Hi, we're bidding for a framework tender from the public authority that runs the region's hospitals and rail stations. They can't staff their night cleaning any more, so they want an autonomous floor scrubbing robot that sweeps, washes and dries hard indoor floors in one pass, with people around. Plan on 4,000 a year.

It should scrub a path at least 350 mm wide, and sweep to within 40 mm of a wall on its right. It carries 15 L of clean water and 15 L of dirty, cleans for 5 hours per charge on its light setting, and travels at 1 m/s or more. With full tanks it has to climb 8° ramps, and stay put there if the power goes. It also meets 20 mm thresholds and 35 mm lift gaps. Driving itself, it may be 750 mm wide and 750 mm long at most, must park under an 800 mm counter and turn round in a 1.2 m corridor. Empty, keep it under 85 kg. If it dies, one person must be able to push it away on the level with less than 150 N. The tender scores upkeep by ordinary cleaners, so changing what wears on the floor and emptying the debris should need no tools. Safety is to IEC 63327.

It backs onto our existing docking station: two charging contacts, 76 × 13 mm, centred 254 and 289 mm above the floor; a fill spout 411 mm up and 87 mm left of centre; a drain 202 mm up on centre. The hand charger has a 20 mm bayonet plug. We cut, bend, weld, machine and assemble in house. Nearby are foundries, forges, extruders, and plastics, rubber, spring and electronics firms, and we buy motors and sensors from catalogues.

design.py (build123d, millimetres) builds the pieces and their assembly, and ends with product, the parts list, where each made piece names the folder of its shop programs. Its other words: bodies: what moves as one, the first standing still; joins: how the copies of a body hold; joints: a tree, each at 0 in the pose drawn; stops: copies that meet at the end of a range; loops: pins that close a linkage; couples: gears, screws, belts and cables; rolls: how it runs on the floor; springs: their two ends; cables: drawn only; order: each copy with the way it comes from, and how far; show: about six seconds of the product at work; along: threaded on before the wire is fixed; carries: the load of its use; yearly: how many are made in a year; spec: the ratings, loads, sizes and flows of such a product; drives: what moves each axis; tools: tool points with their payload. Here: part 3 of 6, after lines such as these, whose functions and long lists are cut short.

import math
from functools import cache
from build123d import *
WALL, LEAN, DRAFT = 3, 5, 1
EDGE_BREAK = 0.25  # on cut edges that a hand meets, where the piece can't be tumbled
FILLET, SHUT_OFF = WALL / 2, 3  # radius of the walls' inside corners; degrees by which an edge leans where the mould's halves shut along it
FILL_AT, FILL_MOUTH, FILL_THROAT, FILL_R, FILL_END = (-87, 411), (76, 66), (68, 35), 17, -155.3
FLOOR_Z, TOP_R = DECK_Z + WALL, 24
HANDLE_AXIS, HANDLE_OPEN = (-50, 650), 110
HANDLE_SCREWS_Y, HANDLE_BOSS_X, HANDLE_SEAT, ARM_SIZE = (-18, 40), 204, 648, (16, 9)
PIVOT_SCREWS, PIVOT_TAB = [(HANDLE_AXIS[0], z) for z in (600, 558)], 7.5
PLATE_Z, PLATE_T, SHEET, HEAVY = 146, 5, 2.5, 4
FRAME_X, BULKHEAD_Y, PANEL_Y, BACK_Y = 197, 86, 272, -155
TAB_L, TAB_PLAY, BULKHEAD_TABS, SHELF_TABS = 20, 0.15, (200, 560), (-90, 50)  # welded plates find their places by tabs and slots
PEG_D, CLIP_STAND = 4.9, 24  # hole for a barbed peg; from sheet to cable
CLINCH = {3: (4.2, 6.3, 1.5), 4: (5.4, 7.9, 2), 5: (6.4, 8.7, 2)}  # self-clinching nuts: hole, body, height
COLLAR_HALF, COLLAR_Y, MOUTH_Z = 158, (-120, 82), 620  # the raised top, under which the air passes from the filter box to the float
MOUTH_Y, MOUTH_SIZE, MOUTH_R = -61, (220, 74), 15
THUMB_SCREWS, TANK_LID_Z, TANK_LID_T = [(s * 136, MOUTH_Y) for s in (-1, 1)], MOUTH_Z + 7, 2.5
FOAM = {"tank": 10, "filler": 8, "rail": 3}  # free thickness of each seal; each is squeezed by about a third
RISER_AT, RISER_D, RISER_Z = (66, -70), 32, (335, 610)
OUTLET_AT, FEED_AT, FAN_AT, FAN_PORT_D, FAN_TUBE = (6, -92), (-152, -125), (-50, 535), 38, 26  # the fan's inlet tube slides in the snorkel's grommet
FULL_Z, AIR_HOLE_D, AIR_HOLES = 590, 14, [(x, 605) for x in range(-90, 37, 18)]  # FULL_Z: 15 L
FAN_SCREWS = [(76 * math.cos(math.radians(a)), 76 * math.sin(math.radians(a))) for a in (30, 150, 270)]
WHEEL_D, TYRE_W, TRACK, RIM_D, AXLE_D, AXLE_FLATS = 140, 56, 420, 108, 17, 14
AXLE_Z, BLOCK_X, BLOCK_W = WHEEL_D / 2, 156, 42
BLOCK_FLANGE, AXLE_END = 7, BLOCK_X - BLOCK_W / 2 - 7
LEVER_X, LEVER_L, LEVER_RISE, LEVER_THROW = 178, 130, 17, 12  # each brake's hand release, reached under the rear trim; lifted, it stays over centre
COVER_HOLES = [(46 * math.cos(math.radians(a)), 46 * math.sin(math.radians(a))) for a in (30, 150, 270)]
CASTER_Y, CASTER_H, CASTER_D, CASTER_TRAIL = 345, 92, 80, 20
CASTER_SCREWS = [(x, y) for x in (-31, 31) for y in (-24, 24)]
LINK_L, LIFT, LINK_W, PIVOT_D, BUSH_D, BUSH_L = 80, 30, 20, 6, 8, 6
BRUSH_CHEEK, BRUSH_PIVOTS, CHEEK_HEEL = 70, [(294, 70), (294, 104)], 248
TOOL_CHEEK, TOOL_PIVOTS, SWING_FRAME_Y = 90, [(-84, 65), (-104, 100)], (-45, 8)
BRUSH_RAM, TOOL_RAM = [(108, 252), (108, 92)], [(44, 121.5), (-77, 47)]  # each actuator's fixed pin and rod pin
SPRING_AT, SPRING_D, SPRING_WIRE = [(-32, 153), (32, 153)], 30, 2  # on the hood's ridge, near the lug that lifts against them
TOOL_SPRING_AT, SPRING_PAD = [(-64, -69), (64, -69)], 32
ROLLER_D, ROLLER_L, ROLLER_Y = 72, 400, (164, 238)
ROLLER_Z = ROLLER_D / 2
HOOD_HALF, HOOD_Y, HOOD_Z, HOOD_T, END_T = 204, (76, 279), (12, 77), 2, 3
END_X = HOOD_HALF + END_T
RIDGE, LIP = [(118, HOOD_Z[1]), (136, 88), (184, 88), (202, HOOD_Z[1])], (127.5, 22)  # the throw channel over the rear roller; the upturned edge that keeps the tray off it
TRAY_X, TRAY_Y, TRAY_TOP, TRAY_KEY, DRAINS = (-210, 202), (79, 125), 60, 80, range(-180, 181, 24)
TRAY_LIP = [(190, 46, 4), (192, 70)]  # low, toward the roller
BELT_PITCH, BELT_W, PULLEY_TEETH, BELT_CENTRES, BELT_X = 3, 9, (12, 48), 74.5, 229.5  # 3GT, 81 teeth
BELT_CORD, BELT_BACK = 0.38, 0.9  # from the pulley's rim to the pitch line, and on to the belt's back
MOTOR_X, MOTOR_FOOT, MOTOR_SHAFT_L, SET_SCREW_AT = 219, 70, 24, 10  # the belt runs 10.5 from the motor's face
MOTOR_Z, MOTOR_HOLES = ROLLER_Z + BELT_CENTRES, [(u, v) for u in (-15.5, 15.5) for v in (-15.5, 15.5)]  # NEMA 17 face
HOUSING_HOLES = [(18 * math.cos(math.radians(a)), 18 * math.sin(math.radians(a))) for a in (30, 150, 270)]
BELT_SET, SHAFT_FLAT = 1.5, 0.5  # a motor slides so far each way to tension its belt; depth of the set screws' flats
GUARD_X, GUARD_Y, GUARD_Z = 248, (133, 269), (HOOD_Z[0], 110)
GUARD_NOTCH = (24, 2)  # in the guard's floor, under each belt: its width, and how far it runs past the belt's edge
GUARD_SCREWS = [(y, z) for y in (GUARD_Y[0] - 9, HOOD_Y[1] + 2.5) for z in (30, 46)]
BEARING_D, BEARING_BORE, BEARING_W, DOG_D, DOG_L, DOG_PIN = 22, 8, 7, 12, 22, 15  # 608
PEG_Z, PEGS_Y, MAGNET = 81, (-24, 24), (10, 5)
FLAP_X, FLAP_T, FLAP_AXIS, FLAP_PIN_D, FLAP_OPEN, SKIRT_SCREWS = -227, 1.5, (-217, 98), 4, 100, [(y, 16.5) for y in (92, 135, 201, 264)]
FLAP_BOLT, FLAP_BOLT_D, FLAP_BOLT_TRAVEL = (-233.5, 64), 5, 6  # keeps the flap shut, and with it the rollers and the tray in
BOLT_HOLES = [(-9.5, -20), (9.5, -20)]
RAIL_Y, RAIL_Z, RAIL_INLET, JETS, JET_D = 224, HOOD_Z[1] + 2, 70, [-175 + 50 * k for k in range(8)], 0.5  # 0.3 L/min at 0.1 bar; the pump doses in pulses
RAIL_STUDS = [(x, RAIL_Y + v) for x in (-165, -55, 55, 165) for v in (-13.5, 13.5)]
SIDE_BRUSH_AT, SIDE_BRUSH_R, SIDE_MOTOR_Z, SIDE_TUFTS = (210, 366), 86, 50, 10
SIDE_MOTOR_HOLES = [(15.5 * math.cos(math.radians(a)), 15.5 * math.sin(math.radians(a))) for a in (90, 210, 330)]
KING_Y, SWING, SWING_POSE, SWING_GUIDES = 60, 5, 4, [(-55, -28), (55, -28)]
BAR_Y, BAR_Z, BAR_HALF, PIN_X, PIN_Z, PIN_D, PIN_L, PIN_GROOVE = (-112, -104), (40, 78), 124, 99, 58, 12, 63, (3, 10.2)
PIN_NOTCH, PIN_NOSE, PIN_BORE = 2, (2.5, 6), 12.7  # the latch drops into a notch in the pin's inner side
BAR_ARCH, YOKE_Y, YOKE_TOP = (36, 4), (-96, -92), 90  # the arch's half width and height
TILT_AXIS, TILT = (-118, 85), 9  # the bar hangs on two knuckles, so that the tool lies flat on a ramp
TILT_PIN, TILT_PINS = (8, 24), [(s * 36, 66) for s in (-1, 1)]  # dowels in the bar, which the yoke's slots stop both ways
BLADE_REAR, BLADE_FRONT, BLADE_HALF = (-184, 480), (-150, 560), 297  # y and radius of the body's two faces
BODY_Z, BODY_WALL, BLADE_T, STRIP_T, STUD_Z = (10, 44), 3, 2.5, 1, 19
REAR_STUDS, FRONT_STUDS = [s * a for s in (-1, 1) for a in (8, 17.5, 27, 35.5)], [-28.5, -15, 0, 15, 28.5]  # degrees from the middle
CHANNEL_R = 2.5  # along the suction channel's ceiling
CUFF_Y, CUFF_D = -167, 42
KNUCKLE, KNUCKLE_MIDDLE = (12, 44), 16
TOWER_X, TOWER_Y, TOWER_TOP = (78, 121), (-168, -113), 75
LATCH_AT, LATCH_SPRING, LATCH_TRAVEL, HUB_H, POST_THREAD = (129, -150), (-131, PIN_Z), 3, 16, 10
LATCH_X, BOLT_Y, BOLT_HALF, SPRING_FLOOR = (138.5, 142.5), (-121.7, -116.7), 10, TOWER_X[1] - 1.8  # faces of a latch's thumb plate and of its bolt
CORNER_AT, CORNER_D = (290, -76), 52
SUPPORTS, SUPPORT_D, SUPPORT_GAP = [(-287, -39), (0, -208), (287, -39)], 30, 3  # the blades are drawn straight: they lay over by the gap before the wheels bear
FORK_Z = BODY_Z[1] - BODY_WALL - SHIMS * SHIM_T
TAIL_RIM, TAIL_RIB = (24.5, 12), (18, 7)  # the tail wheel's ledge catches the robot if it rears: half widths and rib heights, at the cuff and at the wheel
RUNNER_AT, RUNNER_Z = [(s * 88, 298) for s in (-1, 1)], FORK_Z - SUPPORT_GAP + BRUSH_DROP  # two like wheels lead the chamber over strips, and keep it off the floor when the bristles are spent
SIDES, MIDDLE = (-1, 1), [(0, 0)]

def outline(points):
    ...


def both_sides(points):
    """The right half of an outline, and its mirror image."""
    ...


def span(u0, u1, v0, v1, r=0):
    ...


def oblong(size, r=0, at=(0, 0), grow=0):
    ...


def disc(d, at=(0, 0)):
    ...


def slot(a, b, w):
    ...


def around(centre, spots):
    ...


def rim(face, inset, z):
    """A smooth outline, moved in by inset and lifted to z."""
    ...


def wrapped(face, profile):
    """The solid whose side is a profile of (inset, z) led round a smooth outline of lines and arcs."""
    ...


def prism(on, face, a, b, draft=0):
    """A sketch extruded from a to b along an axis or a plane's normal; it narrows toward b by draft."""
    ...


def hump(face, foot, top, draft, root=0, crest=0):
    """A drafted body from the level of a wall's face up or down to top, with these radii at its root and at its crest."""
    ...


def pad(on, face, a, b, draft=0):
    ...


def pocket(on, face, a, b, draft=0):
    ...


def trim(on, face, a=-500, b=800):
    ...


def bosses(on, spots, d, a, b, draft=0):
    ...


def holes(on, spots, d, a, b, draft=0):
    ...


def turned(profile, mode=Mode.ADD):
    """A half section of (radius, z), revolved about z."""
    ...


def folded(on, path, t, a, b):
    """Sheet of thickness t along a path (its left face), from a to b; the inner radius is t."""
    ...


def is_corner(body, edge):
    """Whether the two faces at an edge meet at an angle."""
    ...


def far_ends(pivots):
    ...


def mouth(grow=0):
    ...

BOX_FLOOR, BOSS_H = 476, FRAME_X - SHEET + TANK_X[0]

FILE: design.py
def filter_box_face():
    return prism("z", mouth(-0.5), MOUTH_Z + 2, BOX_FLOOR, 1.5)


def filter_box_moulding():
    top = MOUTH_Z
    with BuildPart() as box:
        add(filter_box_face())
        pad("z", mouth(4.5), top, top + 2)
        pocket("z", mouth(-2.5), top + 2.01, BOX_FLOOR + 2, 1.5)
        bosses("z", [RISER_AT], RISER_D + 7, BOX_FLOOR + 1, BOX_FLOOR + 25, DRAFT)
        holes("z", [RISER_AT], RISER_D + 3, BOX_FLOOR - 1, BOX_FLOOR + 26, DRAFT)
        add([prism("z", slot((x, MOUTH_Y - 20), (x, MOUTH_Y + 20), 2.5), BOX_FLOOR - 1, BOX_FLOOR + 3) for x in range(-92, 40, 8)], mode=Mode.SUBTRACT)  # strainer slots
    return box.part


def make_filter_box():
    """The riser spills into it: water leaves by the floor, air by the holes. The sponge that lines them is left out"""
    with BuildPart() as box:
        add(filter_box_moulding())
        holes("y", AIR_HOLES, AIR_HOLE_D, MOUTH_Y, MOUTH_Y + MOUTH_SIZE[1])
    return box.part


def foam_ring(name, size, r, inner, outer):
    with BuildPart() as ring:
        pad("z", oblong(size, r, grow=outer), 0, FOAM[name])
        pocket("z", oblong(size, r, grow=inner), -1, FOAM[name] + 1)
    return ring.part


def make_tank_gasket():
    return foam_ring("tank", MOUTH_SIZE, MOUTH_R, 5, 13.5)


def make_filler_gasket():
    """Closes the gap between the port panel's funnel and the clean tank's neck."""
    return foam_ring("filler", FILL_THROAT, FILL_R, 0, 9)


def tank_lid_face(inset=0):
    flange, dome, grip = (TANK_LID_Z + z - inset for z in (TANK_LID_T, 12, 32))
    radii = TANK_LID_T / 2 + inset, 1.5 * TANK_LID_T - inset
    return [hump(mouth(-6 - inset), flange, dome, 5, *radii), hump(oblong((110, 14), 7, (0, MOUTH_Y), -inset), dome, grip, 2, *radii)]


def make_tank_lid():
    """Two thumb screws draw its feet down onto the tank's bosses."""
    top = TANK_LID_Z
    with BuildPart() as lid:
        pad("z", mouth(15), top, top + TANK_LID_T)
        pad("z", slot(*THUMB_SCREWS, 30), top, top + TANK_LID_T)
        add([hump(disc(12, at), top, MOUTH_Z + BOSS_H, DRAFT, TANK_LID_T / 2) for at in THUMB_SCREWS])
        holes("z", THUMB_SCREWS, 5.8, top + 3, MOUTH_Z, 0.6)
        add(tank_lid_face())
        add(tank_lid_face(TANK_LID_T), mode=Mode.SUBTRACT)
    return lid.part


# Lifts

def make_link():
    with BuildPart() as link:
        pad("z", slot((0, 0), (LINK_L, 0), LINK_W), 0, HEAVY)
        holes("z", [(0, 0), (LINK_L, 0)], BUSH_D, -1, 5)
    return link.part


def make_swing_frame():
    top, (rear, front) = PLATE_Z - 1, SWING_FRAME_Y
    pivots = far_ends(TOOL_PIVOTS)
    with BuildPart() as frame:
        folded("y", [(-TOOL_CHEEK, 68), (-TOOL_CHEEK, top), (TOOL_CHEEK, top), (TOOL_CHEEK, 68)], HEAVY, rear, front)
        pad("z", outline(both_sides([(70, front - 1), (70, front), (18, KING_Y + 15, 15)])), top - HEAVY, top)
        for x, y in TOOL_SPRING_AT:
            pad("z", outline([(x - SPRING_PAD / 2, rear), (x - SPRING_PAD / 2, y - SPRING_PAD / 2, 12), (x + SPRING_PAD / 2, y - SPRING_PAD / 2, 12), (x + SPRING_PAD / 2, rear)]), top - HEAVY, top)
        holes("z", TOOL_SPRING_AT, PEG_D, 135, 150)
        pocket("x", outline([(rear - 1, 112), (rear, 112), (rear + 27, 68), (rear + 27, 67), (rear - 1, 67)]), -100, 100)
        holes("x", pivots, 4, -100, 100)
        holes("z", [(0, KING_Y)], BUSH_D, 135, 150)
        for x, y in SWING_GUIDES:  # the slots' ends stop the swing
            r, a = math.hypot(x, y - KING_Y), math.degrees(math.atan2(y - KING_Y, x))
            with BuildSketch(Plane.XY.offset(top)):
                SlotArc(Edge.make_circle(r, Plane((0, KING_Y, 0)), a - SWING + 0.06, a + SWING - 0.06), PIVOT_D + 0.2)
            extrude(amount=-HEAVY, mode=Mode.SUBTRACT)
    return frame.part


def make_carrier_bar():
    (z0, z1), (half, rise) = BAR_Z, BAR_ARCH
    with BuildPart() as bar:
        pad("y", outline(both_sides([(half - 14, z0 + rise, 20), (half, z0, 20), (BAR_HALF, z0, 4), (BAR_HALF, z1, 4)])), *BAR_Y)
        holes("y", [(s * PIN_X, PIN_Z) for s in SIDES], PIN_D + 0.1, -120, -100)
        holes("y", TILT_PINS, TILT_PIN[0] - 0.02, -120, -100)
    return bar.part


def make_yoke():
    """Ties the two carrier hinges together. Each slot ends where its dowel meets the front face at full tilt."""
    (y, z), r, a = TILT_AXIS, TILT_PIN[0] / 2, math.radians(TILT)
    with BuildPart() as yoke:
        pad("y", span(8 - TOOL_CHEEK, TOOL_CHEEK - 8, BAR_Z[0], YOKE_TOP), *YOKE_Y)
        for x, level in TILT_PINS:
            low, high = (z + (level - z + s * r) / math.cos(a) + s * (YOKE_Y[1] - y) * math.tan(a) for s in SIDES)
            pocket("y", span(x - r - 0.5, x + r + 0.5, low, high, r), -100, -90)
    return yoke.part


def make_spring_pad():
    """Welded to the yoke, under a spring."""
    r, back = SPRING_PAD / 2, YOKE_Y[1] - TOOL_SPRING_AT[0][1]
    with BuildPart() as foot:
        pad("z", outline([(-r, back), (r, back), (r, r, 12), (-r, r, 12)]), -HEAVY, 0)
        holes("z", MIDDLE, PEG_D, -5, 1)
    return foot.part


def make_carrier_hinge():
    """Carries both links of one side, and a knuckle over the bar; its head is the lift's hard stop under the base plate."""
    (y0, z0), (y1, z1) = TOOL_PIVOTS
    (y, z), rear, head = TILT_AXIS, YOKE_Y[0], PLATE_Z - LIFT - 1
    edge = [(rear, BAR_Z[0]), (y0 - 2, BAR_Z[0], 4), (y0 + 9, z0 - 7, 8), (y0 + 9, z0 + 12, 8), (y1 + 7, head, 4), (y1 - 9, head, 4), (y1 - 9, z + 11, 3), (y + 8, z + 8), (y + 8, z - 4), (rear, z - 4, 2)]
    with BuildPart() as hinge:
        pad("x", outline(edge), -4, 4)
        holes("x", TOOL_PIVOTS, 4, -5, 5)
    return hinge.part


def make_lift_lug():
    """Hangs a tool on its actuator, which only pulls, so that the lowered tool follows the floor."""
    with BuildPart() as lug:
        pad("x", outline([(-7, 7, 6), (7, 7, 6), (7, -LUG_H), (-7, -LUG_H)]), -HEAVY / 2, HEAVY / 2)
        holes("x", [(0, 0)], PIVOT_D + 0.1, -3, 3)
    return lug.part


LUG_H = BRUSH_RAM[1][1] - HOOD_Z[1]


def make_tool_pin():
    """z = 0 on the bar's rear face; it is welded in at the front one, with its notch (+x) toward the middle."""
    r, foot = PIN_D / 2, BAR_Y[0] - BAR_Y[1]
    with BuildPart() as pin:
        turned([(0, foot), (r - 1, foot), (r, foot + 1), (r, PIN_L - PIN_NOSE[1]), (r - PIN_NOSE[0], PIN_L), (0, PIN_L)])
        pocket("y", span(r - PIN_NOTCH, r + 1, *PIN_GROOVE), -r, r)
    return pin.part


# Brush chamber

def make_hood():
    (y0, y1), (z0, z1) = HOOD_Y, HOOD_Z
    with BuildPart() as hood:
        folded("x", [LIP, (LIP[0], z0), (y0, z0), (y0, z1), *RIDGE, (y1, z1), (y1, z0 + 2)], HOOD_T, -HOOD_HALF, HOOD_HALF)
        holes("z", [(x, sum(TRAY_Y) / 2) for x in DRAINS], 12, z0 - 1, z0 + 3)
        holes("z", [(x, RAIL_Y) for x in JETS], JET_D, 70, 80)
        holes("z", RAIL_STUDS, 3, 70, 80)
        holes("z", SPRING_AT, PEG_D, 80, 90)
    return hood.part


def make_drive_plate():
    (y0, y1), (z0, z1), top = HOOD_Y, HOOD_Z, RIDGE[1][1]
    edge = [(y0 - 2, z0, 2), (y1, z0, 4), (y1 + 8, z0 + 8, 4), (y1 + 8, z1 + 3, 4), (RIDGE[3][0], z1 + 3, 6), (RIDGE[2][0] + 4, top, 6), (RIDGE[1][0] - 4, top, 6), (RIDGE[0][0], z1 + 3, 6), (y0 - 2, z1 + 3, 4)]
    with BuildPart() as plate:
        pad("x", outline(edge), HOOD_HALF, END_X)
        for y in ROLLER_Y:
            holes("x", [(y, ROLLER_Z)], 19, 200, 210)
            holes("x", around((y, ROLLER_Z), HOUSING_HOLES), 3, 200, 210)
            pocket("x", oblong((TAB_L, END_T), at=(y, MOTOR_FOOT + END_T / 2), grow=TAB_PLAY), 200, 210)
        holes("x", GUARD_SCREWS, 3, 200, 210)
    return plate.part


def make_motor_bracket():
    """Brings the motors' faces up to their belts."""
    (y0, y1), x, z = (ROLLER_Y[0] - 22, ROLLER_Y[1] + 22), MOTOR_X + END_T, MOTOR_FOOT
    with BuildPart() as bracket:
        folded("y", [(x, MOTOR_Z + 22), (x, z), (END_X, z)], END_T, y0, y1)
        for y in ROLLER_Y:
            pad("z", oblong((2 * END_T, TAB_L), at=(END_X, y)), z, z + END_T)
            for (u, v), d in (((y, MOTOR_Z), 22.4), *((at, 3.4) for at in around((y, MOTOR_Z), MOTOR_HOLES))):
                pocket("x", slot((u, v - BELT_SET), (u, v + BELT_SET), d), MOTOR_X - 1, x + 1)
    return bracket.part


def make_belt_guard():
    (y0, y1), (z0, z1), x = GUARD_Y, GUARD_Z, END_X + FLAP_T
    with BuildPart() as guard:
        folded("z", [(x, y1 + 18), (x, y1), (GUARD_X, y1), (GUARD_X, y0), (x, y0), (x, y0 - 15)], FLAP_T, z0 + 5, z1)
        folded("y", [(GUARD_X, z0 + 6), (GUARD_X, z0), (x + 4, z0)], FLAP_T, y0 + 5, y1 - 5)
        for y in ROLLER_Y:
            pocket("z", span(END_X, BELT_X + BELT_W / 2 + GUARD_NOTCH[1], y - GUARD_NOTCH[0] / 2, y + GUARD_NOTCH[0] / 2, 2), z0 - 1, z0 + FLAP_T + 1)
        holes("x", GUARD_SCREWS, 3.4, 200, 210)
    return guard.part


def make_end_frame():
    with BuildPart() as frame:
        folded("z", [(FLAP_AXIS[0] - 9, HOOD_Y[1] + 4), (-HOOD_HALF, HOOD_Y[1] + 4), (-HOOD_HALF, HOOD_Y[0] - 4), (FLAP_AXIS[0] - 9, HOOD_Y[0] - 4)], END_T, HOOD_Z[1] - 3, FLAP_AXIS[1] + 12)
        (x, z), y = FLAP_BOLT, HOOD_Y[1] + 1  # the front ear runs on, to take the flap's bolt
        pad("y", outline([(FLAP_AXIS[0] - 1, FLAP_AXIS[1]), (FLAP_AXIS[0] - 9, FLAP_AXIS[1]), (x - 8, z + 4, 6), (x - 8, z - 8, 6), (FLAP_AXIS[0] - 1, z - 8, 6)]), y, y + END_T)
        holes("y", [FLAP_BOLT], FLAP_BOLT_D + 0.5, y - 1, y + 4)
        holes("x", [(y + u, PEG_Z) for y in ROLLER_Y for u in PEGS_Y], 5.2, -210, -200)
        holes("y", [FLAP_AXIS], 3, 60, 290)
    return frame.part


def make_brush_cheek():
    """Stands on the hood's whole front wall, and hooks over its top."""
    (y, z0), (_, z1), (front, top) = *BRUSH_PIVOTS, (HOOD_Y[1], HOOD_Z[1])
    edge = [(front, HOOD_Z[0] + 4), (front + 4, HOOD_Z[0] + 4), (y + 9, RUNNER_Z - 2, 6), (y + 9, z1 + 9, 9), (y - 9, z1 + 9, 9), (CHEEK_HEEL, top + 4), (CHEEK_HEEL, top), (front, top)]
    with BuildPart() as cheek:
        pad("x", outline(edge), -HEAVY / 2, HEAVY / 2)
        holes("x", BRUSH_PIVOTS, 4, -3, 3)
    return cheek.part


def make_runner_bracket():
    """Welded into the corner between the hood and a cheek; z = 0 on the wheel's fork."""
    half = RUNNER_AT[1][0] - BRUSH_CHEEK
    with BuildPart() as bracket:
        pad("z", outline(both_sides([(half, HOOD_Y[1] - RUNNER_AT[1][1]), (half, 11, 6)])), 0, HEAVY)
        holes("z", MIDDLE, 6.2, -1, HEAVY + 1)
    return bracket.part

FLAP_Y = (HOOD_Y[0] - 0.8, HOOD_Y[1] + 0.8)
BOLT_SCREWS = [(FLAP_Y[1] - 2 * FLAP_T + along, FLAP_BOLT[1] + up) for up, along in BOLT_HOLES]


def make_flap():
    x, (ax, az), (y0, y1) = FLAP_X - FLAP_T, FLAP_AXIS, FLAP_Y
    with BuildPart() as flap:
        pad("x", span(y0 + 2 * FLAP_T, y1 - 2 * FLAP_T, 12, az + 6), x, FLAP_X)
        folded("z", [(ax + 6, y0), (x, y0), (x, y1), (ax + 6, y1)], FLAP_T, az - 6, az + 6)
        holes("y", [FLAP_AXIS], FLAP_PIN_D + 0.3, 60, 290)
        holes("x", [(y, ROLLER_Z) for y in ROLLER_Y], 30, -235, -220)
        holes("x", [*SKIRT_SCREWS, *BOLT_SCREWS], CLINCH[3][0], -235, -220)
    return flap.part


def make_bolt_case():
    """z runs along the bolt, from the flap's front edge; x points out of the flap."""
    foot = FLAP_BOLT[0] + FLAP_T - FLAP_X
    with BuildPart() as case:
        pad("z", span(foot, 5, -6, 6), -36, 0)
        pad("x", span(-13, 13, -36, 0, 2), foot, foot + 1.5)
        holes("x", BOLT_HOLES, 3.4, foot - 1, 0)
        holes("z", MIDDLE, FLAP_BOLT_D + 0.2, -34, 1)
        pocket("x", slot((0, -14), (0, -14 - FLAP_BOLT_TRAVEL), 4.1), 0, 6)
    return case.part


def make_bolt():
    """Its spring is left out"""
    r, tip = FLAP_BOLT_D / 2, FLAP_BOLT_TRAVEL + 2
    with BuildPart() as bolt:
        turned([(0, -24), (r, -24), (r, tip - 1), (r - 1, tip), (0, tip)])
        bosses("x", [(0, -14)], 4, 0, 6)
        bosses("x", [(0, -14)], 8, 6, 11.5)
    return bolt.part


def make_skirt():
    with BuildPart() as skirt:
        pad("x", span(FLAP_Y[0] + 3, FLAP_Y[1] - 3, 0.5, 22, 2), FLAP_X - FLAP_T, FLAP_X - FLAP_T - 2)
        holes("x", SKIRT_SCREWS, 3.2, -235, -220)
    return skirt.part


def end_plate_outline(grow=0):
    top = PEG_Z - ROLLER_Z + 8
    return outline(both_sides([(28 + grow, -21 - grow, 18 + grow), (28 + grow, 18, 6), (34 + grow, 30, 6), (34 + grow, top + grow, 4 + grow)]))


def make_end_plate():
    """z points out of the hatch, from the end frame's face."""
    deep, r = -FLAP_X - END_X, 1.25
    with BuildPart() as plate:
        pad("z", end_plate_outline(), 0, deep, DRAFT)
        add(hump(end_plate_outline(-2.2), deep + 1, 3, DRAFT, crest=r), mode=Mode.SUBTRACT)
        add(hump(disc(BEARING_D + 6), 3, deep + 3, DRAFT, r))
        holes("z", [(0, 0)], BEARING_D + 0.2, -1, BEARING_W)  # the bearing is bonded in
        holes("z", MIDDLE, BEARING_D + 1.4, 0, 0.6, 45)
        add(hump(disc(BEARING_D - 2.5), BEARING_W - 1, deep + 0.5, DRAFT, crest=r), mode=Mode.SUBTRACT)
        bosses("z", [(u, PEG_Z - ROLLER_Z) for u in PEGS_Y], 5, 1, -END_T)
        add(hump(disc(MAGNET[0] + 4, (0, PEG_Z - ROLLER_Z)), 3, MAGNET[1] + 2.5, DRAFT, r) & prism("z", end_plate_outline(-0.5), 0, deep))
        holes("z", [(0, PEG_Z - ROLLER_Z)], MAGNET[0] + 0.15, -1, MAGNET[1])
    return plate.part


def tray_face(inset=0):
    return prism("z", span(TRAY_X[0] + inset, TRAY_X[1] - inset, TRAY_Y[0] + inset, TRAY_Y[1] - inset, 5 - inset), TRAY_TOP + inset, HOOD_Z[0] + HOOD_T + inset, 2)


def make_debris_tray():
    """Its outer end stands too tall to pass the end frame, so it goes in one way only; the shut flap holds it by its grip."""
    x, y, grip = TRAY_X[0], sum(TRAY_Y) / 2, FLAP_X + 0.6
    with BuildPart() as tray:
        add(tray_face())
        add(tray_face(2), mode=Mode.SUBTRACT)
        pocket("y", outline(both_sides(TRAY_LIP)), 115, 135)
        pad("z", span(x, x + 2, TRAY_Y[0] + 5, TRAY_Y[1] - 5, 0.6), TRAY_TOP, TRAY_KEY, 0.6)
        pad("z", span(grip + 1, x + 1.8, y - 1.1, y + 1.1, 0.5), TRAY_TOP, TRAY_TOP - 28, 0.6)
        pad("z", span(grip, grip + 2.4, y - 10, y + 10, 1), TRAY_TOP, TRAY_TOP - 28, 0.6)
        add([prism("z", slot((u, y - 9), (u, y + 9), 2.5), HOOD_Z[0], HOOD_Z[0] + 6) for u in DRAINS], mode=Mode.SUBTRACT)  # the water runs out
    return tray.part


def rail_face(inset=0):
    return prism("z", span(inset - 185, 185 - inset, RAIL_Y - 7 + inset, RAIL_Y + 7 - inset, 6 - inset), RAIL_Z - inset, RAIL_Z + 9 - inset, 2)


def make_water_rail():
    """A channel over the hood's jets; its feet set the gasket's squeeze."""
    z = RAIL_Z
    with BuildPart() as rail:
        add(rail_face())
        pad("z", oblong((380, 34), 5, (0, RAIL_Y)), z, z + 2.5)
        bosses("z", RAIL_STUDS, 6.4, z + 1, HOOD_Z[1])
        bosses("z", [(RAIL_INLET, RAIL_Y)], 7, z + 8, z + 24, DRAFT)  # tail for the 6 mm hose
        add(rail_face(2), mode=Mode.SUBTRACT)
        holes("z", [(RAIL_INLET, RAIL_Y)], 4, z + 5, z + 25, 0.6)
        holes("z", RAIL_STUDS, 3.6, z - 3, z + 4)
    return rail.part


def make_rail_gasket():
    return foam_ring("rail", (366, 10), 4, 0, 5)


HOUSING_L, HOUSING_D, HOUSING_FLANGE = 2 * BEARING_W + 2, 28, (44, 4)


def make_bearing_housing():
    r, (d, t) = BEARING_D / 2, HOUSING_FLANGE
    with BuildPart() as housing:
        turned([(r + 0.5, 0), (d / 2, 0), (d / 2, t), (HOUSING_D / 2, t), (HOUSING_D / 2, HOUSING_L), (r - 1.5, HOUSING_L), (r - 1.5, 2 * BEARING_W), (r, 2 * BEARING_W), (r, 0.5)])
        holes("z", HOUSING_HOLES, 3.4, -1, t + 1)
    return housing.part


SHAFT_L, FLAT_FROM, SHAFT_SEAT, SHAFT_END = 38, 26, BEARING_BORE + 0.009, BEARING_BORE - 0.02  # m5 under the bearings, a slip fit for the pulley


def make_drive_shaft():
    """z = 0 at the shoulder that bears on the inner bearing; the dog points to -z."""
    seat, r = SHAFT_SEAT / 2, SHAFT_END / 2
    with BuildPart() as shaft:
        turned([(0, -DOG_L), (DOG_D / 2 - 2, -DOG_L), (DOG_D / 2, 2 - DOG_L), (DOG_D / 2, 0), (seat, 0), (seat, 2 * BEARING_W - 0.3), (r, 2 * BEARING_W), (r, SHAFT_L - 0.5), (r - 0.5, SHAFT_L), (0, SHAFT_L)])
        holes("x", [(0, -DOG_PIN)], 3, -7, 7)
        pocket("z", span(BEARING_BORE / 2 - SHAFT_FLAT, 6, -5, 5), FLAT_FROM, SHAFT_L + 1)
    return shaft.part


def make_idle_dog():
    """Stays in the end plate's bearing, so that a roller is changed by hand."""
    seat = SHAFT_SEAT / 2
    with BuildPart() as dog:
        turned([(0, -DOG_L), (DOG_D / 2 - 2, -DOG_L), (DOG_D / 2, 2 - DOG_L), (DOG_D / 2, 0), (seat, 0), (seat, BEARING_W), (seat - 0.5, BEARING_W + 0.5), (0, BEARING_W + 0.5)])
        holes("x", [(0, -DOG_PIN)], 3, -7, 7)
    return dog.part


# Squeegee

def ring_centre(face):
    return (0, face[0] + face[1])


def on_arc(face, angle, out=0):
    """A point of the body's rear or front face, at an angle from the middle; out is toward the rear."""
    a = math.radians(angle)
    return Vector((face[1] + out) * math.sin(a), face[0] + face[1] - (face[1] + out) * math.cos(a), STUD_Z)


def outward(angle):
    return Vector(math.sin(math.radians(angle)), -math.cos(math.radians(angle)))


@cache
def crescent(inset=0):
    rear, front = disc(2 * (BLADE_REAR[1] - inset), ring_centre(BLADE_REAR)), disc(2 * (BLADE_FRONT[1] + inset), ring_centre(BLADE_FRONT))
    face = ((rear & span(inset - BLADE_HALF, BLADE_HALF - inset, -200, 0)) - front).faces()[0]
    return face.fillet_2d(max(4.6 - inset, CHANNEL_R + 0.5), face.vertices())


def tower_plan(side, inset=0):
    return span(side * (TOWER_X[0] + inset), side * (TOWER_X[1] - inset), TOWER_Y[0] + inset, TOWER_Y[1] - inset, 5.5 - inset)


def tower(side, inset=0):
    block = prism("z", tower_plan(side, inset), BODY_Z[1] - BODY_WALL - inset, TOWER_TOP - inset, DRAFT)
    return block - tower_slope(side, inset)


def tower_slope(side, inset):
    x = TOWER_X[0]
    return prism("y", outline([(side * (x - 8 + inset), 56 - inset), (side * (x + 16 + inset), 80 - inset), (side * (x - 8), 85)]), -180, -100)


def tower_rooms(side):
    """What a slide forms from the side: a hollow that is shut off from the suction channel, the bolt's window and the spring's seat."""
    out, (y0, y1) = side * (TOWER_X[1] + 3), BOLT_Y
    hollow = prism("x", span(TOWER_Y[0] + BODY_WALL, LATCH_SPRING[0], BODY_Z[1] + 2, TOWER_TOP - BODY_WALL, 2.5), out, side * (TOWER_X[0] + BODY_WALL), 0.6)
    hollow -= [tower_slope(side, BODY_WALL), prism("z", disc(2 * (BLADE_FRONT[1] + BODY_WALL), ring_centre(BLADE_FRONT)), BODY_Z[1], TOWER_TOP)]
    window = prism("x", span(y0 - 0.3, y1 + 0.3, PIN_Z - BOLT_HALF - 0.3, PIN_Z + BOLT_HALF + 0.3), out, side * (TOWER_X[1] - 7))
    hollow = hollow.fillet(FILLET, [e for e in hollow.edges().filter_by(lambda e: abs(e.center().X) < TOWER_X[1]) if is_corner(hollow, e)])
    return [hollow, window, prism("x", disc(7.4, LATCH_SPRING), out, side * SPRING_FLOOR)]


def tail_ledge(inset=0, front=BLADE_FRONT[0] - 0.6):
    (wide, narrow), y = TAIL_RIM, SUPPORTS[1][1]
    return outline(both_sides([(narrow - 4.5 - 0.7 * inset, y - narrow + inset, 8 - inset), (wide - inset, CUFF_Y - 10 + 0.2 * inset, 20 - inset), (wide - inset, front, 1 + inset)]))


def root_on_body(face):
    """The round at the foot of a wall that stands on the body's flat top."""
    z = BODY_Z[1]
    return hump(face, z, z + 2, 4, FILLET) & prism("z", crescent(2.6), z - 2, z + 3, DRAFT)


def tail_rib():
    """A rim round the ledge, which runs on beside the cuff to the front wall."""
    z, (high, low) = BODY_Z[1], TAIL_RIB
    side = outline([(-230, z - 4), (-140, z - 4), (-140, z + 2), (BLADE_FRONT[0] - 2, z + 2), (CUFF_Y - 2, z + high, 6), (BLADE_REAR[0] - 4, z + high, 6), (SUPPORTS[1][1] - 6, z + low, 6), (-230, z + low)])
    ledge = prism("z", tail_ledge(), z - BODY_WALL, z + high + 1, 0.6) + root_on_body(tail_ledge())
    return (ledge - hump(tail_ledge(2.7, -130), z + high + 2, z, 0.6, crest=FILLET)) & prism("x", side, -30, 30)


def squeegee_ledges():
    return [outline([(s * 266, -80, 3), (s * 303, -90, 8), (s * 303, -27, 10), (s * 272, -27, 10)]) for s in SIDES]


def squeegee_posts():
    return [(s * x, y) for s in SIDES for x, y in (LATCH_AT, CORNER_AT)]


@cache
def squeegee_face():
    z0, z1 = BODY_Z
    with BuildPart() as face:
        add(wrapped(crescent(), [(0.33, z0), (0, z1 - BODY_WALL), (0.03, z1, 2.5), (4, z1)]))
        bosses("z", [(0, CUFF_Y)], RISER_D + 0.6, z1 - 1, z1 + 26, DRAFT)
        fillet(face.edges(Select.NEW), FILLET)
        add([tower(s) for s in SIDES])
        add([root_on_body(tower_plan(s)) for s in SIDES])
        add([prism("z", ledge, z1 - BODY_WALL, z1, DRAFT) for ledge in squeegee_ledges()])
        add(tail_rib())
        under = hump(crescent(), z1 - BODY_WALL, z1 - BODY_WALL - 2, 3, FILLET)  # rounds under the ledges
        add([under & prism("z", Face(rim(ledge, 0.3, 0)), z1, z0 + 20, 0.6) for ledge in (*squeegee_ledges(), tail_ledge(front=CUFF_Y))])
    return face.part


@cache
def squeegee_moulding():
    z0, z1 = BODY_Z
    ahead = prism("z", disc(2 * BLADE_FRONT[1] - 0.1, ring_centre(BLADE_FRONT)), z1 - BODY_WALL - 4, TOWER_TOP + 1, 0.6)
    with BuildPart() as body:
        add(squeegee_face())
        add(hump(crescent(BODY_WALL), z0 - 1, z1 - BODY_WALL, 0.6, crest=CHANNEL_R), mode=Mode.SUBTRACT)
        for s in SIDES:  # a rib in each tower's hollow backs the bolt against the pin's nose
            rib = prism("z", span(s * (TOWER_X[0] - 2), s * (TOWER_X[1] + 2), BOLT_Y[0] - 2.8, BOLT_Y[0] - 0.1, 0.8), TOWER_TOP, z1 - BODY_WALL - 5, 0.6)
            for room in ((tower(s, BODY_WALL) & ahead) - rib).solids():
                add(room.fillet(FILLET, [e for e in room.edges().filter_by_position(Axis.Z, z1, TOWER_TOP) if is_corner(room, e)]), mode=Mode.SUBTRACT)
        holes("z", [(0, CUFF_Y)], RISER_D - 5, z1 - 5, z1 + 27, DRAFT)
        add([hump(disc(10.4, at), z1 - BODY_WALL, z1 - POST_THREAD, DRAFT, FILLET) & prism("z", crescent(1), z0, z1) for at in squeegee_posts()])
        holes("z", squeegee_posts(), 4, z1 - 11, z1 + 1)
        holes("z", SUPPORTS, 6.2, 30, 50)
        for s in SIDES:
            add(tower_rooms(s), mode=Mode.SUBTRACT)
    return body.part


def make_squeegee_body():
    with BuildPart() as body:
        add(squeegee_moulding())
        holes("z", squeegee_posts(), 5, BODY_Z[1] - 11, BODY_Z[1] + 1)
        holes("y", [(s * PIN_X, PIN_Z) for s in SIDES], PIN_BORE, TOWER_Y[0] - 7, TOWER_Y[1] + 8)
        for face, studs, into in ((BLADE_REAR, REAR_STUDS, -1), (BLADE_FRONT, FRONT_STUDS, 1)):
            for a in studs:
                holes(Plane(on_arc(face, a), z_dir=outward(a) * into), [(0, 0)], 4, -1, BODY_WALL + 1)
    return body.part


BANDS = {  # face, radii from it, heights, half angle, studs; the rear blade turns over to a fresh edge
    "rear blade": (BLADE_REAR, (0, BLADE_T), (0, 2 * STUD_Z), 37, REAR_STUDS), "rear strip": (BLADE_REAR, (BLADE_T, BLADE_T + STRIP_T), (12, 2 * STUD_Z), 37, REAR_STUDS),
    "front blade": (BLADE_FRONT, (-BLADE_T, 0), (0, 26), 31, FRONT_STUDS), "front strip": (BLADE_FRONT, (-BLADE_T - STRIP_T, -BLADE_T), (12, 26), 31, FRONT_STUDS)}
NOTCHES = {"front blade": ([-22, -8, 8, 22], 6, 7), "rear strip": (REAR_STUDS, 10, STUD_Z - 4)}  # angles, width and top; those in the front blade let the water in


def band(name):
    (face, (r0, r1), (z0, z1), half, studs), (notches, wide, top) = BANDS[name], NOTCHES.get(name, ((), 0, 0))
    inner, outer = ([on_arc(face, a, r) - Vector(0, 0, STUD_Z) for a in (-half, 0, half)] for r in (r0, r1))
    with BuildPart() as strip:
        with BuildSketch(Plane.XY.offset(z0)):
            with BuildLine():
                ThreePointArc(inner)
                ThreePointArc(outer)
                Line(inner[0], outer[0])
                Line(inner[2], outer[2])
            make_face()
        extrude(amount=z1 - z0)
        for a in studs:
            holes(Plane(on_arc(face, a), z_dir=outward(a)), [(0, 0)], 3.4, -6, 6)
        for a in notches:
            pocket(Plane(on_arc(face, a), x_dir=outward(a + 90), z_dir=outward(a)), span(-wide / 2, wide / 2, -STUD_Z - 1, top - STUD_Z), -6, 6)
    return strip.part


def make_rear_blade():
    return band("rear blade")


def make_rear_strip():
    with BuildPart() as strip:
        add(band("rear strip"))
        chamfer(strip.faces().sort_by(SortBy.AREA)[-1].outer_wire().edges(), EDGE_BREAK)
    return strip.part


def make_front_blade():
    return band("front blade")


def make_front_strip():
    return band("front strip")


def latch_eye():
    """At rest its inner edge lies in the pin's notch; pushed in, it lets the pin through."""
    r = PIN_D / 2 + 0.3
    return prism("y", span(PIN_X - PIN_D / 2 + PIN_NOTCH - 0.2, PIN_X + r + 4, -r, r, 1), BOLT_Y[0] - 0.5, BOLT_Y[1] + 0.5, -DRAFT)


def make_latch():
    """A sprung slider; z = 0 at the pins' height. The tool's drag bears square on its bolt and can't open it; the pin's nose pushes it aside."""
    (x0, x1), (y0, y1), (x, y), tip = LATCH_X, BOLT_Y, LATCH_AT, PIN_X - PIN_D
    with BuildPart() as latch:
        pad("z", span(x0, x1, y1 - 66, y1 + 1.5, 1.5), 0, PIN_Z - BODY_Z[1] - 0.2, 0.6)  # thumb plate
        trim("x", span(y1 - 66, y1 + 20, BODY_Z[1] - PIN_Z, PIN_Z - BODY_Z[1] - 0.2, 9))
        pad("z", span(tip, x0 + 2, y0, y1, 0.8), 0, BOLT_HALF, 0.6)
        pocket("y", outline([(tip - 1, BOLT_HALF - 6), (tip + 6, BOLT_HALF + 1), (tip - 1, BOLT_HALF + 1)]), y0 - 1, y1 + 1)
        pad("z", span(x - 6.5, x0 + 2, y - 7, y + 7, 2), 0, BODY_Z[1] + HUB_H - PIN_Z - 0.2)
        mirror(about=Plane.XY)
        pocket("z", slot((x + 0.1, y), (x + LATCH_TRAVEL - 0.1, y), PIVOT_D + 0.2), -3, 3)  # its ends stop on the post
        bosses("x", [(LATCH_SPRING[0], 0)], 5.4, x0 + 1, x0 - 5)
        add(latch_eye(), mode=Mode.SUBTRACT)
    return latch.part


def make_corner_roller():
    r, h = CORNER_D / 2, HUB_H - 0.2
    with BuildPart() as roller:
        turned([(3.22, 0), (6, 0), (6.3, h - 3, FILLET), (r - 3.3, h - 3, FILLET), (r - 3, 3), (r, 3), (r - 0.3, h, 2.5), (3.05, h)])
    return roller.part


# Bought parts

HEADS = {"ISO7380": {3: (5.7, 1.65), 4: (7.6, 2.2), 5: (9.5, 2.75), 6: (10.5, 3.3)}, "ISO4762": {3: (5.5, 3), 4: (7, 4), 5: (8.5, 5), 6: (10, 6)},
         "ISO7045": {3: (5.6, 2.4), 4: (8, 3.1)}, "TAPPING": {2.9: (5.5, 2.4), 4.2: (8, 3.5)}}


@cache
def make_screw(name):
    kind, size = name.split()
    d, length = map(float, size.lstrip("M").split("x"))
    head, high = HEADS[kind][d]
    tip = (0.1 * d, 0.8 * d) if kind == "TAPPING" else (0.38 * d, 0.12 * d)
    crown = [(head / 2, high * 0.9), (head * 0.45, high)] if kind == "ISO4762" else [(head / 2, high * 0.3), (head * 0.43, high * 0.62), (head * 0.28, high)]
    with BuildPart() as screw:
        turned([(0, -length), (tip[0], -length), (d / 2, tip[1] - length), (d / 2, 0), (head / 2, 0), *crown, (0, high)])
        with BuildSketch(Plane.XY.offset(high)):
            if kind.startswith("ISO7045") or kind == "TAPPING":
                Rectangle(head * 0.5, d / 5)
                Rectangle(d / 5, head * 0.5)
            else:
                RegularPolygon(d * (0.42 if kind == "ISO4762" else 0.32), 6, major_radius=False)
        extrude(amount=-high * 0.55, mode=Mode.SUBTRACT)
    return screw.part


def hexagon(flats):
    return outline([(flats / math.sqrt(3) * math.cos(k * math.pi / 3), flats / math.sqrt(3) * math.sin(k * math.pi / 3)) for k in range(6)])


@cache
def make_shoulder_screw(shoulder, m=4, thread=5, d=PIVOT_D):
    r, head, top = d / 2 - 0.02, {4: 3.5, 6: 5}[d], shoulder + 0.75 * d
    with BuildPart() as screw:
        turned([(0, -thread), (m / 2 - 0.4, -thread), (m / 2, 0.4 - thread), (m / 2, 0), (r, 0), (r, shoulder), (head, shoulder), (head, top - 0.5), (head - 0.5, top), (0, top)])
        pocket("z", hexagon(d / 2), top - 0.4 * d, top + 1)
    return screw.part


@cache
def make_thumb_screw(m=5, length=12):
    collar, high = {3: (5, 7.5), 5: (7.5, 11.5)}[m]
    with BuildPart() as screw:
        turned([(0, -length), (m / 2 - 0.5, -length), (m / 2, 0.5 - length), (m / 2, 0), (m, 0), (m, collar), (2 * m, collar), (2 * m, high, 0.5), (0, high)])
    return screw.part


def make_lid_pin():
    with BuildPart() as pin:
        turned([(0, -10), (1.2, -10), (1.5, -9.4), (1.5, 0), (2.6, 0), (2.6, 0.6), (1.4, 1.8), (0, 1.8)])
    return pin.part


@cache
def make_ring(bore, d, high):
    """Washers, magnets, pins, bearing rings, and coil springs as plain tubes."""
    with BuildPart() as ring:
        turned([(bore / 2, 0), (d / 2, 0), (d / 2, high), (bore / 2, high)])
    return ring.part


@cache
def make_nut(d, flats, high):
    with BuildPart() as nut:
        pad("z", hexagon(flats), 0, high)
        holes("z", [(0, 0)], d, -1, high + 1)
    return nut.part


@cache
def make_lock_nut(d):
    flats, body, high = {3: (5.5, 2.4, 4), 4: (7, 3.2, 5), 5: (8, 4.7, 6.2), 6: (10, 5.2, 7)}[d]
    with BuildPart() as nut:
        add(make_nut(d, flats, body))
        turned([(d / 2, body), (0.47 * flats, body), (0.47 * flats, high, 0.4), (d / 2, high)])
    return nut.part


@cache
def make_clinch_nut(d):
    shank, body, high = CLINCH[d]
    with BuildPart() as nut:
        turned([(d / 2, -0.9), (shank / 2, -0.9), (shank / 2, 0), (body / 2, 0), (body / 2, high), (d / 2, high)])
    return nut.part


def make_bush():
    with BuildPart() as bush:
        turned([(PIVOT_D / 2 + 0.01, 1), (6, 1), (6, 0), (BUSH_D / 2 + 0.025, 0), (BUSH_D / 2 + 0.025, 1.6 - BUSH_L), (BUSH_D / 2 - 0.3, 1 - BUSH_L), (PIVOT_D / 2 + 0.01, 1 - BUSH_L)])
    return bush.part


def make_insert():
    with BuildPart() as insert:
        turned([(1.5, 0), (2, 0), (2, -BODY_WALL), (1.5, -BODY_WALL)])
    return insert.part


def make_spring_seat():
    with BuildPart() as seat:
        turned([(0, -2.5), (PEG_D / 2 + 0.03, -2.5), (PEG_D / 2 + 0.03, 0), (SPRING_D / 2 + 1, 0), (SPRING_D / 2 + 1, 2), (SPRING_D / 2 - SPRING_WIRE - 0.3, 2), (SPRING_D / 2 - SPRING_WIRE - 1.5, 9), (0, 9)])
    return seat.part


def make_stud(d, length):
    with BuildPart() as stud:
        turned([(0, 0), (d / 2, 0), (d / 2, length - 0.12 * d), (0.38 * d, length), (0, length)])
    return stud.part


TERMINAL_END = (18.3, 0, 2)


def make_ring_terminal():
    x, _, z = TERMINAL_END
    with BuildPart() as terminal:
        bosses("z", [(0, 0)], 8.5, 0, 0.8)
        pad("z", span(0, 9, -2, 2), 0, 0.8)
        holes("z", [(0, 0)], 4.3, -1, 2)
        bosses("x", [(0, z)], 4.9, 7.8, x)
    return terminal.part


# Hub motor: z points outward from the tyre's middle
HUB_BEARINGS = (-26, 14)


def make_hub_stator():
    inner = AXLE_END - TRACK / 2
    with BuildPart() as stator:
        turned([(3.5, inner), (AXLE_D / 2, inner), (AXLE_D / 2, -16), (11, -16), (11, 5), (35, 5), (35, -13), (45, -13), (45, 11), (11, 11), (11, 14), (AXLE_D / 2, 14), (AXLE_D / 2, 24), (0, 24), (0, -10), (3.5, -10)])
        for s in SIDES:
            pocket("z", span(-10, 10, s * AXLE_FLATS / 2, s * 10), inner + 6.5, BLOCK_X + BLOCK_W / 2 - TRACK / 2 + 1)
    return stator.part


def make_hub_brake():
    """Inside the winding: without current its springs clamp a disc on the rotor's boss. Armature and disc are drawn as one with it"""
    with BuildPart() as brake:
        turned([(11, 5), (34, 5), (34, -15.7), (12, -15.7), (12, -8), (11, -8)])
    return brake.part


def make_brake_lever():
    """On the axle's inner end; x runs out to the knob. The cam sleeve that it turns in the axle, and its switch, are left out"""
    out = LEVER_X - AXLE_END
    with BuildPart() as lever:
        turned([(AXLE_D / 2 + 0.05, 0.2), (14, 0.2, 1), (14, 6.4, 1), (AXLE_D / 2 + 0.05, 6.4)])
        folded("y", [(12, 5), (32, 5), (80, out + 1.5), (LEVER_L - 10, out + 1.5)], 3, -6, 6)
        pad("z", oblong((30, 16), 6, (LEVER_L - 15, 0)), out - 5, out + 5)  # knob
    return lever.part


def make_hub_rotor():
    r, w = RIM_D / 2, TYRE_W / 2 + 1
    with BuildPart() as rotor:
        turned([(14, -w - 3), (21, -w - 3), (22, -w), (r, -w), (r, w), (0, w), (0, 25), (15, 25), (15, 24), (17.5, 24), (17.5, 14), (21, 14), (21, 20), (42, 20), (45.6, 14), (45.6, -16), (42, -23), (21, -23), (21, -16), (17.5, -16), (17.5, -26), (14, -26)])
        holes("z", COVER_HOLES, 3, w - 7, w + 1)
    return rotor.part


def make_tyre():
    with BuildPart() as tyre:
        turned([(RIM_D / 2, -TYRE_W / 2), (WHEEL_D / 2, -TYRE_W / 2, 7), (WHEEL_D / 2, TYRE_W / 2, 7), (RIM_D / 2, TYRE_W / 2)])
    return tyre.part


def make_caster_plate():
    with BuildPart() as plate:
        pad("z", oblong((76, 62), 6), -2.5, 0)
        bosses("z", [(0, 0)], 44, -2, -7)
        holes("z", CASTER_SCREWS, 5.5, -3, 1)
    return plate.part


def make_caster_fork():
    z = CASTER_D / 2 - CASTER_H
    with BuildPart() as fork:
        bosses("z", [(0, 0)], 44, -7.1, -11)
        pad("x", outline([(-20, -10), (18, -10), (8 - CASTER_TRAIL, z - 10, 8), (-12 - CASTER_TRAIL, z - 8, 8)]), -3.5, 3.5)
        bosses("x", [(-CASTER_TRAIL, z)], 8, -22, 22)
    return fork.part


def make_caster_wheel():
    with BuildPart() as wheel:
        turned([(4.05, 3.7), (CASTER_D / 2, 3.7, 6), (CASTER_D / 2, 23, 8), (0, 23), (0, 22.2), (4.05, 22.2)])
    return wheel.part


def clevis(z0, z1, slot0, slot1):
    """A forked end round a pin along x at the origin; the far cheek is tapped."""
    pad("x", span(-7, 7, z0, z1, 5), -8, 8)
    pocket("x", span(-8, 8, slot0, slot1), -2.2, 2.2)
    holes("x", [(0, 0)], PIVOT_D, -9, 0)
    holes("x", [(0, 0)], 5, 0, 9)


def make_ram_case():
    with BuildPart() as case:
        clevis(-7, 22, -8, 13)
        pad("z", span(-16, 46, -16, 16, 12), 16, 38)  # gearbox
        bosses("z", [(0, 0)], 24, 37, 106)
        bosses("z", [(30, 0)], 28, 37, 98)  # motor
        holes("z", [(0, 0)], 14.1, 38, 107)
    return case.part


def make_ram_rod():
    with BuildPart() as rod:
        clevis(-20, 7, -13, 8)
        bosses("z", [(0, 0)], 14, -90, -16)
    return rod.part


def make_roller():
    """z = 0 in the middle; each end has a socket for a dog, with a flared slot for its pin. Its sixteen rows of bristles are solid ribs"""
    r, end, floor = DOG_D / 2 + 0.1, ROLLER_L / 2, END_X - DOG_L - 0.5
    with BuildPart() as roller:
        turned([(0, 0), (19, 0), (19, end), (r + 1.5, end), (r, end - 1.5), (r, floor), (0, floor)])
        with BuildSketch():
            with PolarLocations(18, 16):
                Polygon((0, -1.5), (ROLLER_D / 2 - 18.05, -1.8), (ROLLER_D / 2 - 18.05, 1.8), (0, 1.5), align=None)
        extrude(amount=end - 1)
        pocket("x", outline(both_sides([(1.6, end - 12), (1.6, end - 4), (5.6, end), (5.6, end + 1)])), -11, 11)
        mirror(about=Plane.XY)
    return roller.part


def make_brush_motor():
    with BuildPart() as motor:
        pad("z", oblong((42, 42), 5), -100, 0)
        bosses("z", [(0, 0)], 22, 0, 2)
        holes("z", [(0, 0)], 5.05, -30, 3)
        holes("z", MOTOR_HOLES, 3, -6, 1)
    return motor.part


def make_brush_motor_shaft():
    with BuildPart() as shaft:
        bosses("z", [(0, 0)], 5, -30, MOTOR_SHAFT_L)
        pocket("z", span(2.5 - SHAFT_FLAT, 4, -4, 4), MOTOR_SHAFT_L - 15, MOTOR_SHAFT_L + 1)
    return shaft.part


def pitch_radius(teeth):
    return teeth * BELT_PITCH / (2 * math.pi)


def make_pulley(teeth, bore, hub, flanged):
    """z = 0 in the middle of the belt; the hub lies outboard. The large one has no flanges, and a collar that bears on its bearing."""
    r, w, end = pitch_radius(teeth) - BELT_CORD, BELT_W / 2 + 0.5, SET_SCREW_AT + 3.5
    collar = END_X + 2 * BEARING_W - BELT_X
    inboard = [(bore / 2, -w - 1), (r + 2.2, -w - 1), (r + 2.2, -w)] if flanged else [(bore / 2, collar), (6, collar), (6, -w)]
    outboard = [(r + 2.2, w), (r + 2.2, w + 1), (hub / 2, w + 1)] if flanged else [(hub / 2, w)]
    with BuildPart() as pulley:
        turned([*inboard, (r, -w), (r, w), *outboard, (hub / 2, end), (bore / 2, end)])
        with BuildSketch(Plane.XY.offset(-w)):
            with PolarLocations(r - 0.1 * BELT_PITCH, teeth):
                Circle(0.28 * BELT_PITCH)
        extrude(amount=2 * w, mode=Mode.SUBTRACT)
        holes("x", [(0, SET_SCREW_AT)], 3, 0, hub)
    return pulley.part


def make_belt():
    """Drawn by its back; the small pulley lies along +y."""
    r1, r2 = (pitch_radius(n) for n in PULLEY_TEETH)
    a = math.asin((r2 - r1) / BELT_CENTRES)
    with BuildPart() as belt:
        for out, mode in ((BELT_BACK, Mode.ADD), (-BELT_CORD, Mode.SUBTRACT)):
            low, high = ((r2 + out) * math.cos(a), (r2 + out) * math.sin(a)), ((r1 + out) * math.cos(a), BELT_CENTRES + (r1 + out) * math.sin(a))
            with BuildSketch():
                with BuildLine():
                    ThreePointArc(low, (0, -r2 - out), (-low[0], low[1]))
                    ThreePointArc(high, (0, BELT_CENTRES + r1 + out), (-high[0], high[1]))
                    Line(low, high)
                    Line((-low[0], low[1]), (-high[0], high[1]))
                make_face()
            extrude(amount=BELT_W / 2, both=True, mode=mode)
    return belt.part


def make_side_motor():
    with BuildPart() as motor:
        turned([(3.03, -3), (6, -3), (6, 0), (18.5, 0), (18.5, 26), (16.5, 26), (16.5, 68, 2), (0, 68), (0, 12), (3.03, 12)])
        holes("z", SIDE_MOTOR_HOLES, 3, -1, 6)
    return motor.part


def make_side_shaft():
    with BuildPart() as shaft:
        bosses("z", [(0, 0)], 6, -22, 12)
        pocket("z", span(2.5, 4, -4, 4), -23, -9)
    return shaft.part


def make_side_brush():
    """z = 0 at the motor's face. The tufts reach the floor; each is a solid cone. The spring that grips the shaft's flat is left out"""
    with BuildPart() as brush:
        turned([(1.7, -25), (18, -25), (24, -19), (10, -10), (1.7, -10)])  # the small hole drains the bore
        add(prism("z", disc(6), -22, -9) & prism("z", span(-4, 2.5, -4, 4), -22, -9), mode=Mode.SUBTRACT)
        root, tip = Vector(16, 0, -20), Vector(SIDE_BRUSH_R - 1.2, 0, 2.3 - SIDE_MOTOR_Z)
        with PolarLocations(0, SIDE_TUFTS):
            add(Solid.make_cone(1.8, 2.4, (tip - root).length, Plane(root, z_dir=tip - root)))
    return brush.part


def make_support_fork():
    """z = 0 at the stem's shoulder."""
    z = SUPPORT_D / 2 + SUPPORT_GAP - FORK_Z
    with BuildPart() as fork:
        pad("x", outline([(-10, 0), (10, 0), (7, z - 6, 5), (-7, z - 6, 5)]), -9.5, 9.5)
        pocket("x", span(-20, 20, -50, -2.5), -7.5, 7.5)
        bosses("x", [(0, z)], 5, -10.5, 10.5)
        bosses("z", [(0, 0)], 6, 0, 17)
    return fork.part


def make_support_wheel():
    with BuildPart() as wheel:
        turned([(2.55, -7.3), (SUPPORT_D / 2, -7.3, 3), (SUPPORT_D / 2, 7.3, 3), (2.55, 7.3)])
    return wheel.part


def make_knuckle():
    """The hinge's pin with its two outer eyes, whose leaves lie on the bar. z runs along the pin, x forward."""
    r, half, inner = KNUCKLE[0] / 2, KNUCKLE[1] / 2, KNUCKLE_MIDDLE / 2 + 0.2
    with BuildPart() as barrel:
        turned([(0, 0), (PIVOT_D / 2, 0), (PIVOT_D / 2, inner), (r, inner), (r, half - 3), (r - 2.5, half - 3), (r - 2.5, half), (0, half)])
        pad("z", span(0, BAR_Y[1] - TILT_AXIS[0] - 2, BAR_Z[1] - TILT_AXIS[1], -3), inner, half - 3)
        mirror(about=Plane.XY)
    return barrel.part


def make_knuckle_eye():
    """The hinge's middle eye, whose leaf butts on a carrier hinge."""
    r, half = KNUCKLE[0] / 2, KNUCKLE_MIDDLE / 2
    with BuildPart() as eye:
        bosses("z", MIDDLE, 2 * r, -half, half)
        pad("z", span(0, 8, -4, r), -half, half)
        holes("z", MIDDLE, PIVOT_D + 0.1, -half - 1, half + 1)
    return eye.part


def make_cuff():
    with BuildPart() as cuff:
        turned([(RISER_D / 2 - 0.6, 2.5), (RISER_D / 2 + 2, 0), (CUFF_D / 2 - 1, 0), (CUFF_D / 2, 1), (CUFF_D / 2, 26), (CUFF_D / 2 - 1, 27), (CUFF_D / 2 - 1, 46), (RISER_D / 2 - 2, 46), (RISER_D / 2 - 2, 26), (RISER_D / 2 - 1, 26)])
    return cuff.part


def make_pivot_foot(side):
    """The fixed half of a handle's locking hinge, in place."""
    y, z = HANDLE_AXIS
    with BuildPart() as foot:
        pad("x", span(y - 18, y + 18, 613, FLOOR_Z), side * 166, side * 206)
        pad("x", outline([(y - 15, FLOOR_Z), (y + 15, FLOOR_Z), (y + 15, z + 15, 14.5), (y - 15, z + 15, 14.5)]), side * 166, side * 187.5)
        pad("x", span(y - 18, y + 18, PIVOT_SCREWS[1][1] - 10, 620, 4), side * FRAME_X, side * (FRAME_X + PIVOT_TAB))
        bosses("z", [(side * 177, y)], 11, z + 12, z + 17)  # release button
        holes("x", [HANDLE_AXIS], 12.05, side * 170, side * 190)
        holes("x", PIVOT_SCREWS, 5.5, side * 190, side * 210)
    return foot.part


def make_pivot_arm(side):
    y, z = HANDLE_AXIS
    with BuildPart() as arm:
        bosses("x", [HANDLE_AXIS], 12, side * 170.5, side * 210)
        pad("x", span(y - 4, HANDLE_SCREWS_Y[1] + 7, HANDLE_SEAT - ARM_SIZE[1], HANDLE_SEAT), side * (HANDLE_BOSS_X - ARM_SIZE[0] / 2), side * (HANDLE_BOSS_X + ARM_SIZE[0] / 2))
        holes("z", [(side * HANDLE_BOSS_X, v) for v in HANDLE_SCREWS_Y], 4.5, 630, 650)
    return arm.part


def make_fan_case():
    """z points away from the bulkhead; the exhaust leaves along -x."""
    r = FAN_PORT_D / 2
    with BuildPart() as fan:
        turned([(r - 2, -FAN_TUBE), (r - 1, -FAN_TUBE), (r, 2 - FAN_TUBE), (r, 0.2), (65, 0.2, 6), (65, 62, 8), (42, 62), (42, 112, 6), (0, 112), (0, 70), (5.05, 70), (5.05, 58), (62, 58), (62, 6), (r - 2, 6)])
        for at in FAN_SCREWS:
            pad("z", slot(at, (at[0] * 0.9, at[1] * 0.9), 14), 0, 5.5)
        holes("z", FAN_SCREWS, 4.5, -1, 7)
        add(prism("x", disc(28, (-38, 30)), -36, -90) - prism("z", disc(127), 0, 62))  # the exhaust starts in the chamber's wall
        holes("x", [(-38, 30)], 25, -30, -91)
        with BuildSketch(Plane.XY.offset(112)):  # cooling grille
            with PolarLocations(26, 12):
                SlotOverall(18, 5)
        extrude(amount=-4, mode=Mode.SUBTRACT)
    return fan.part
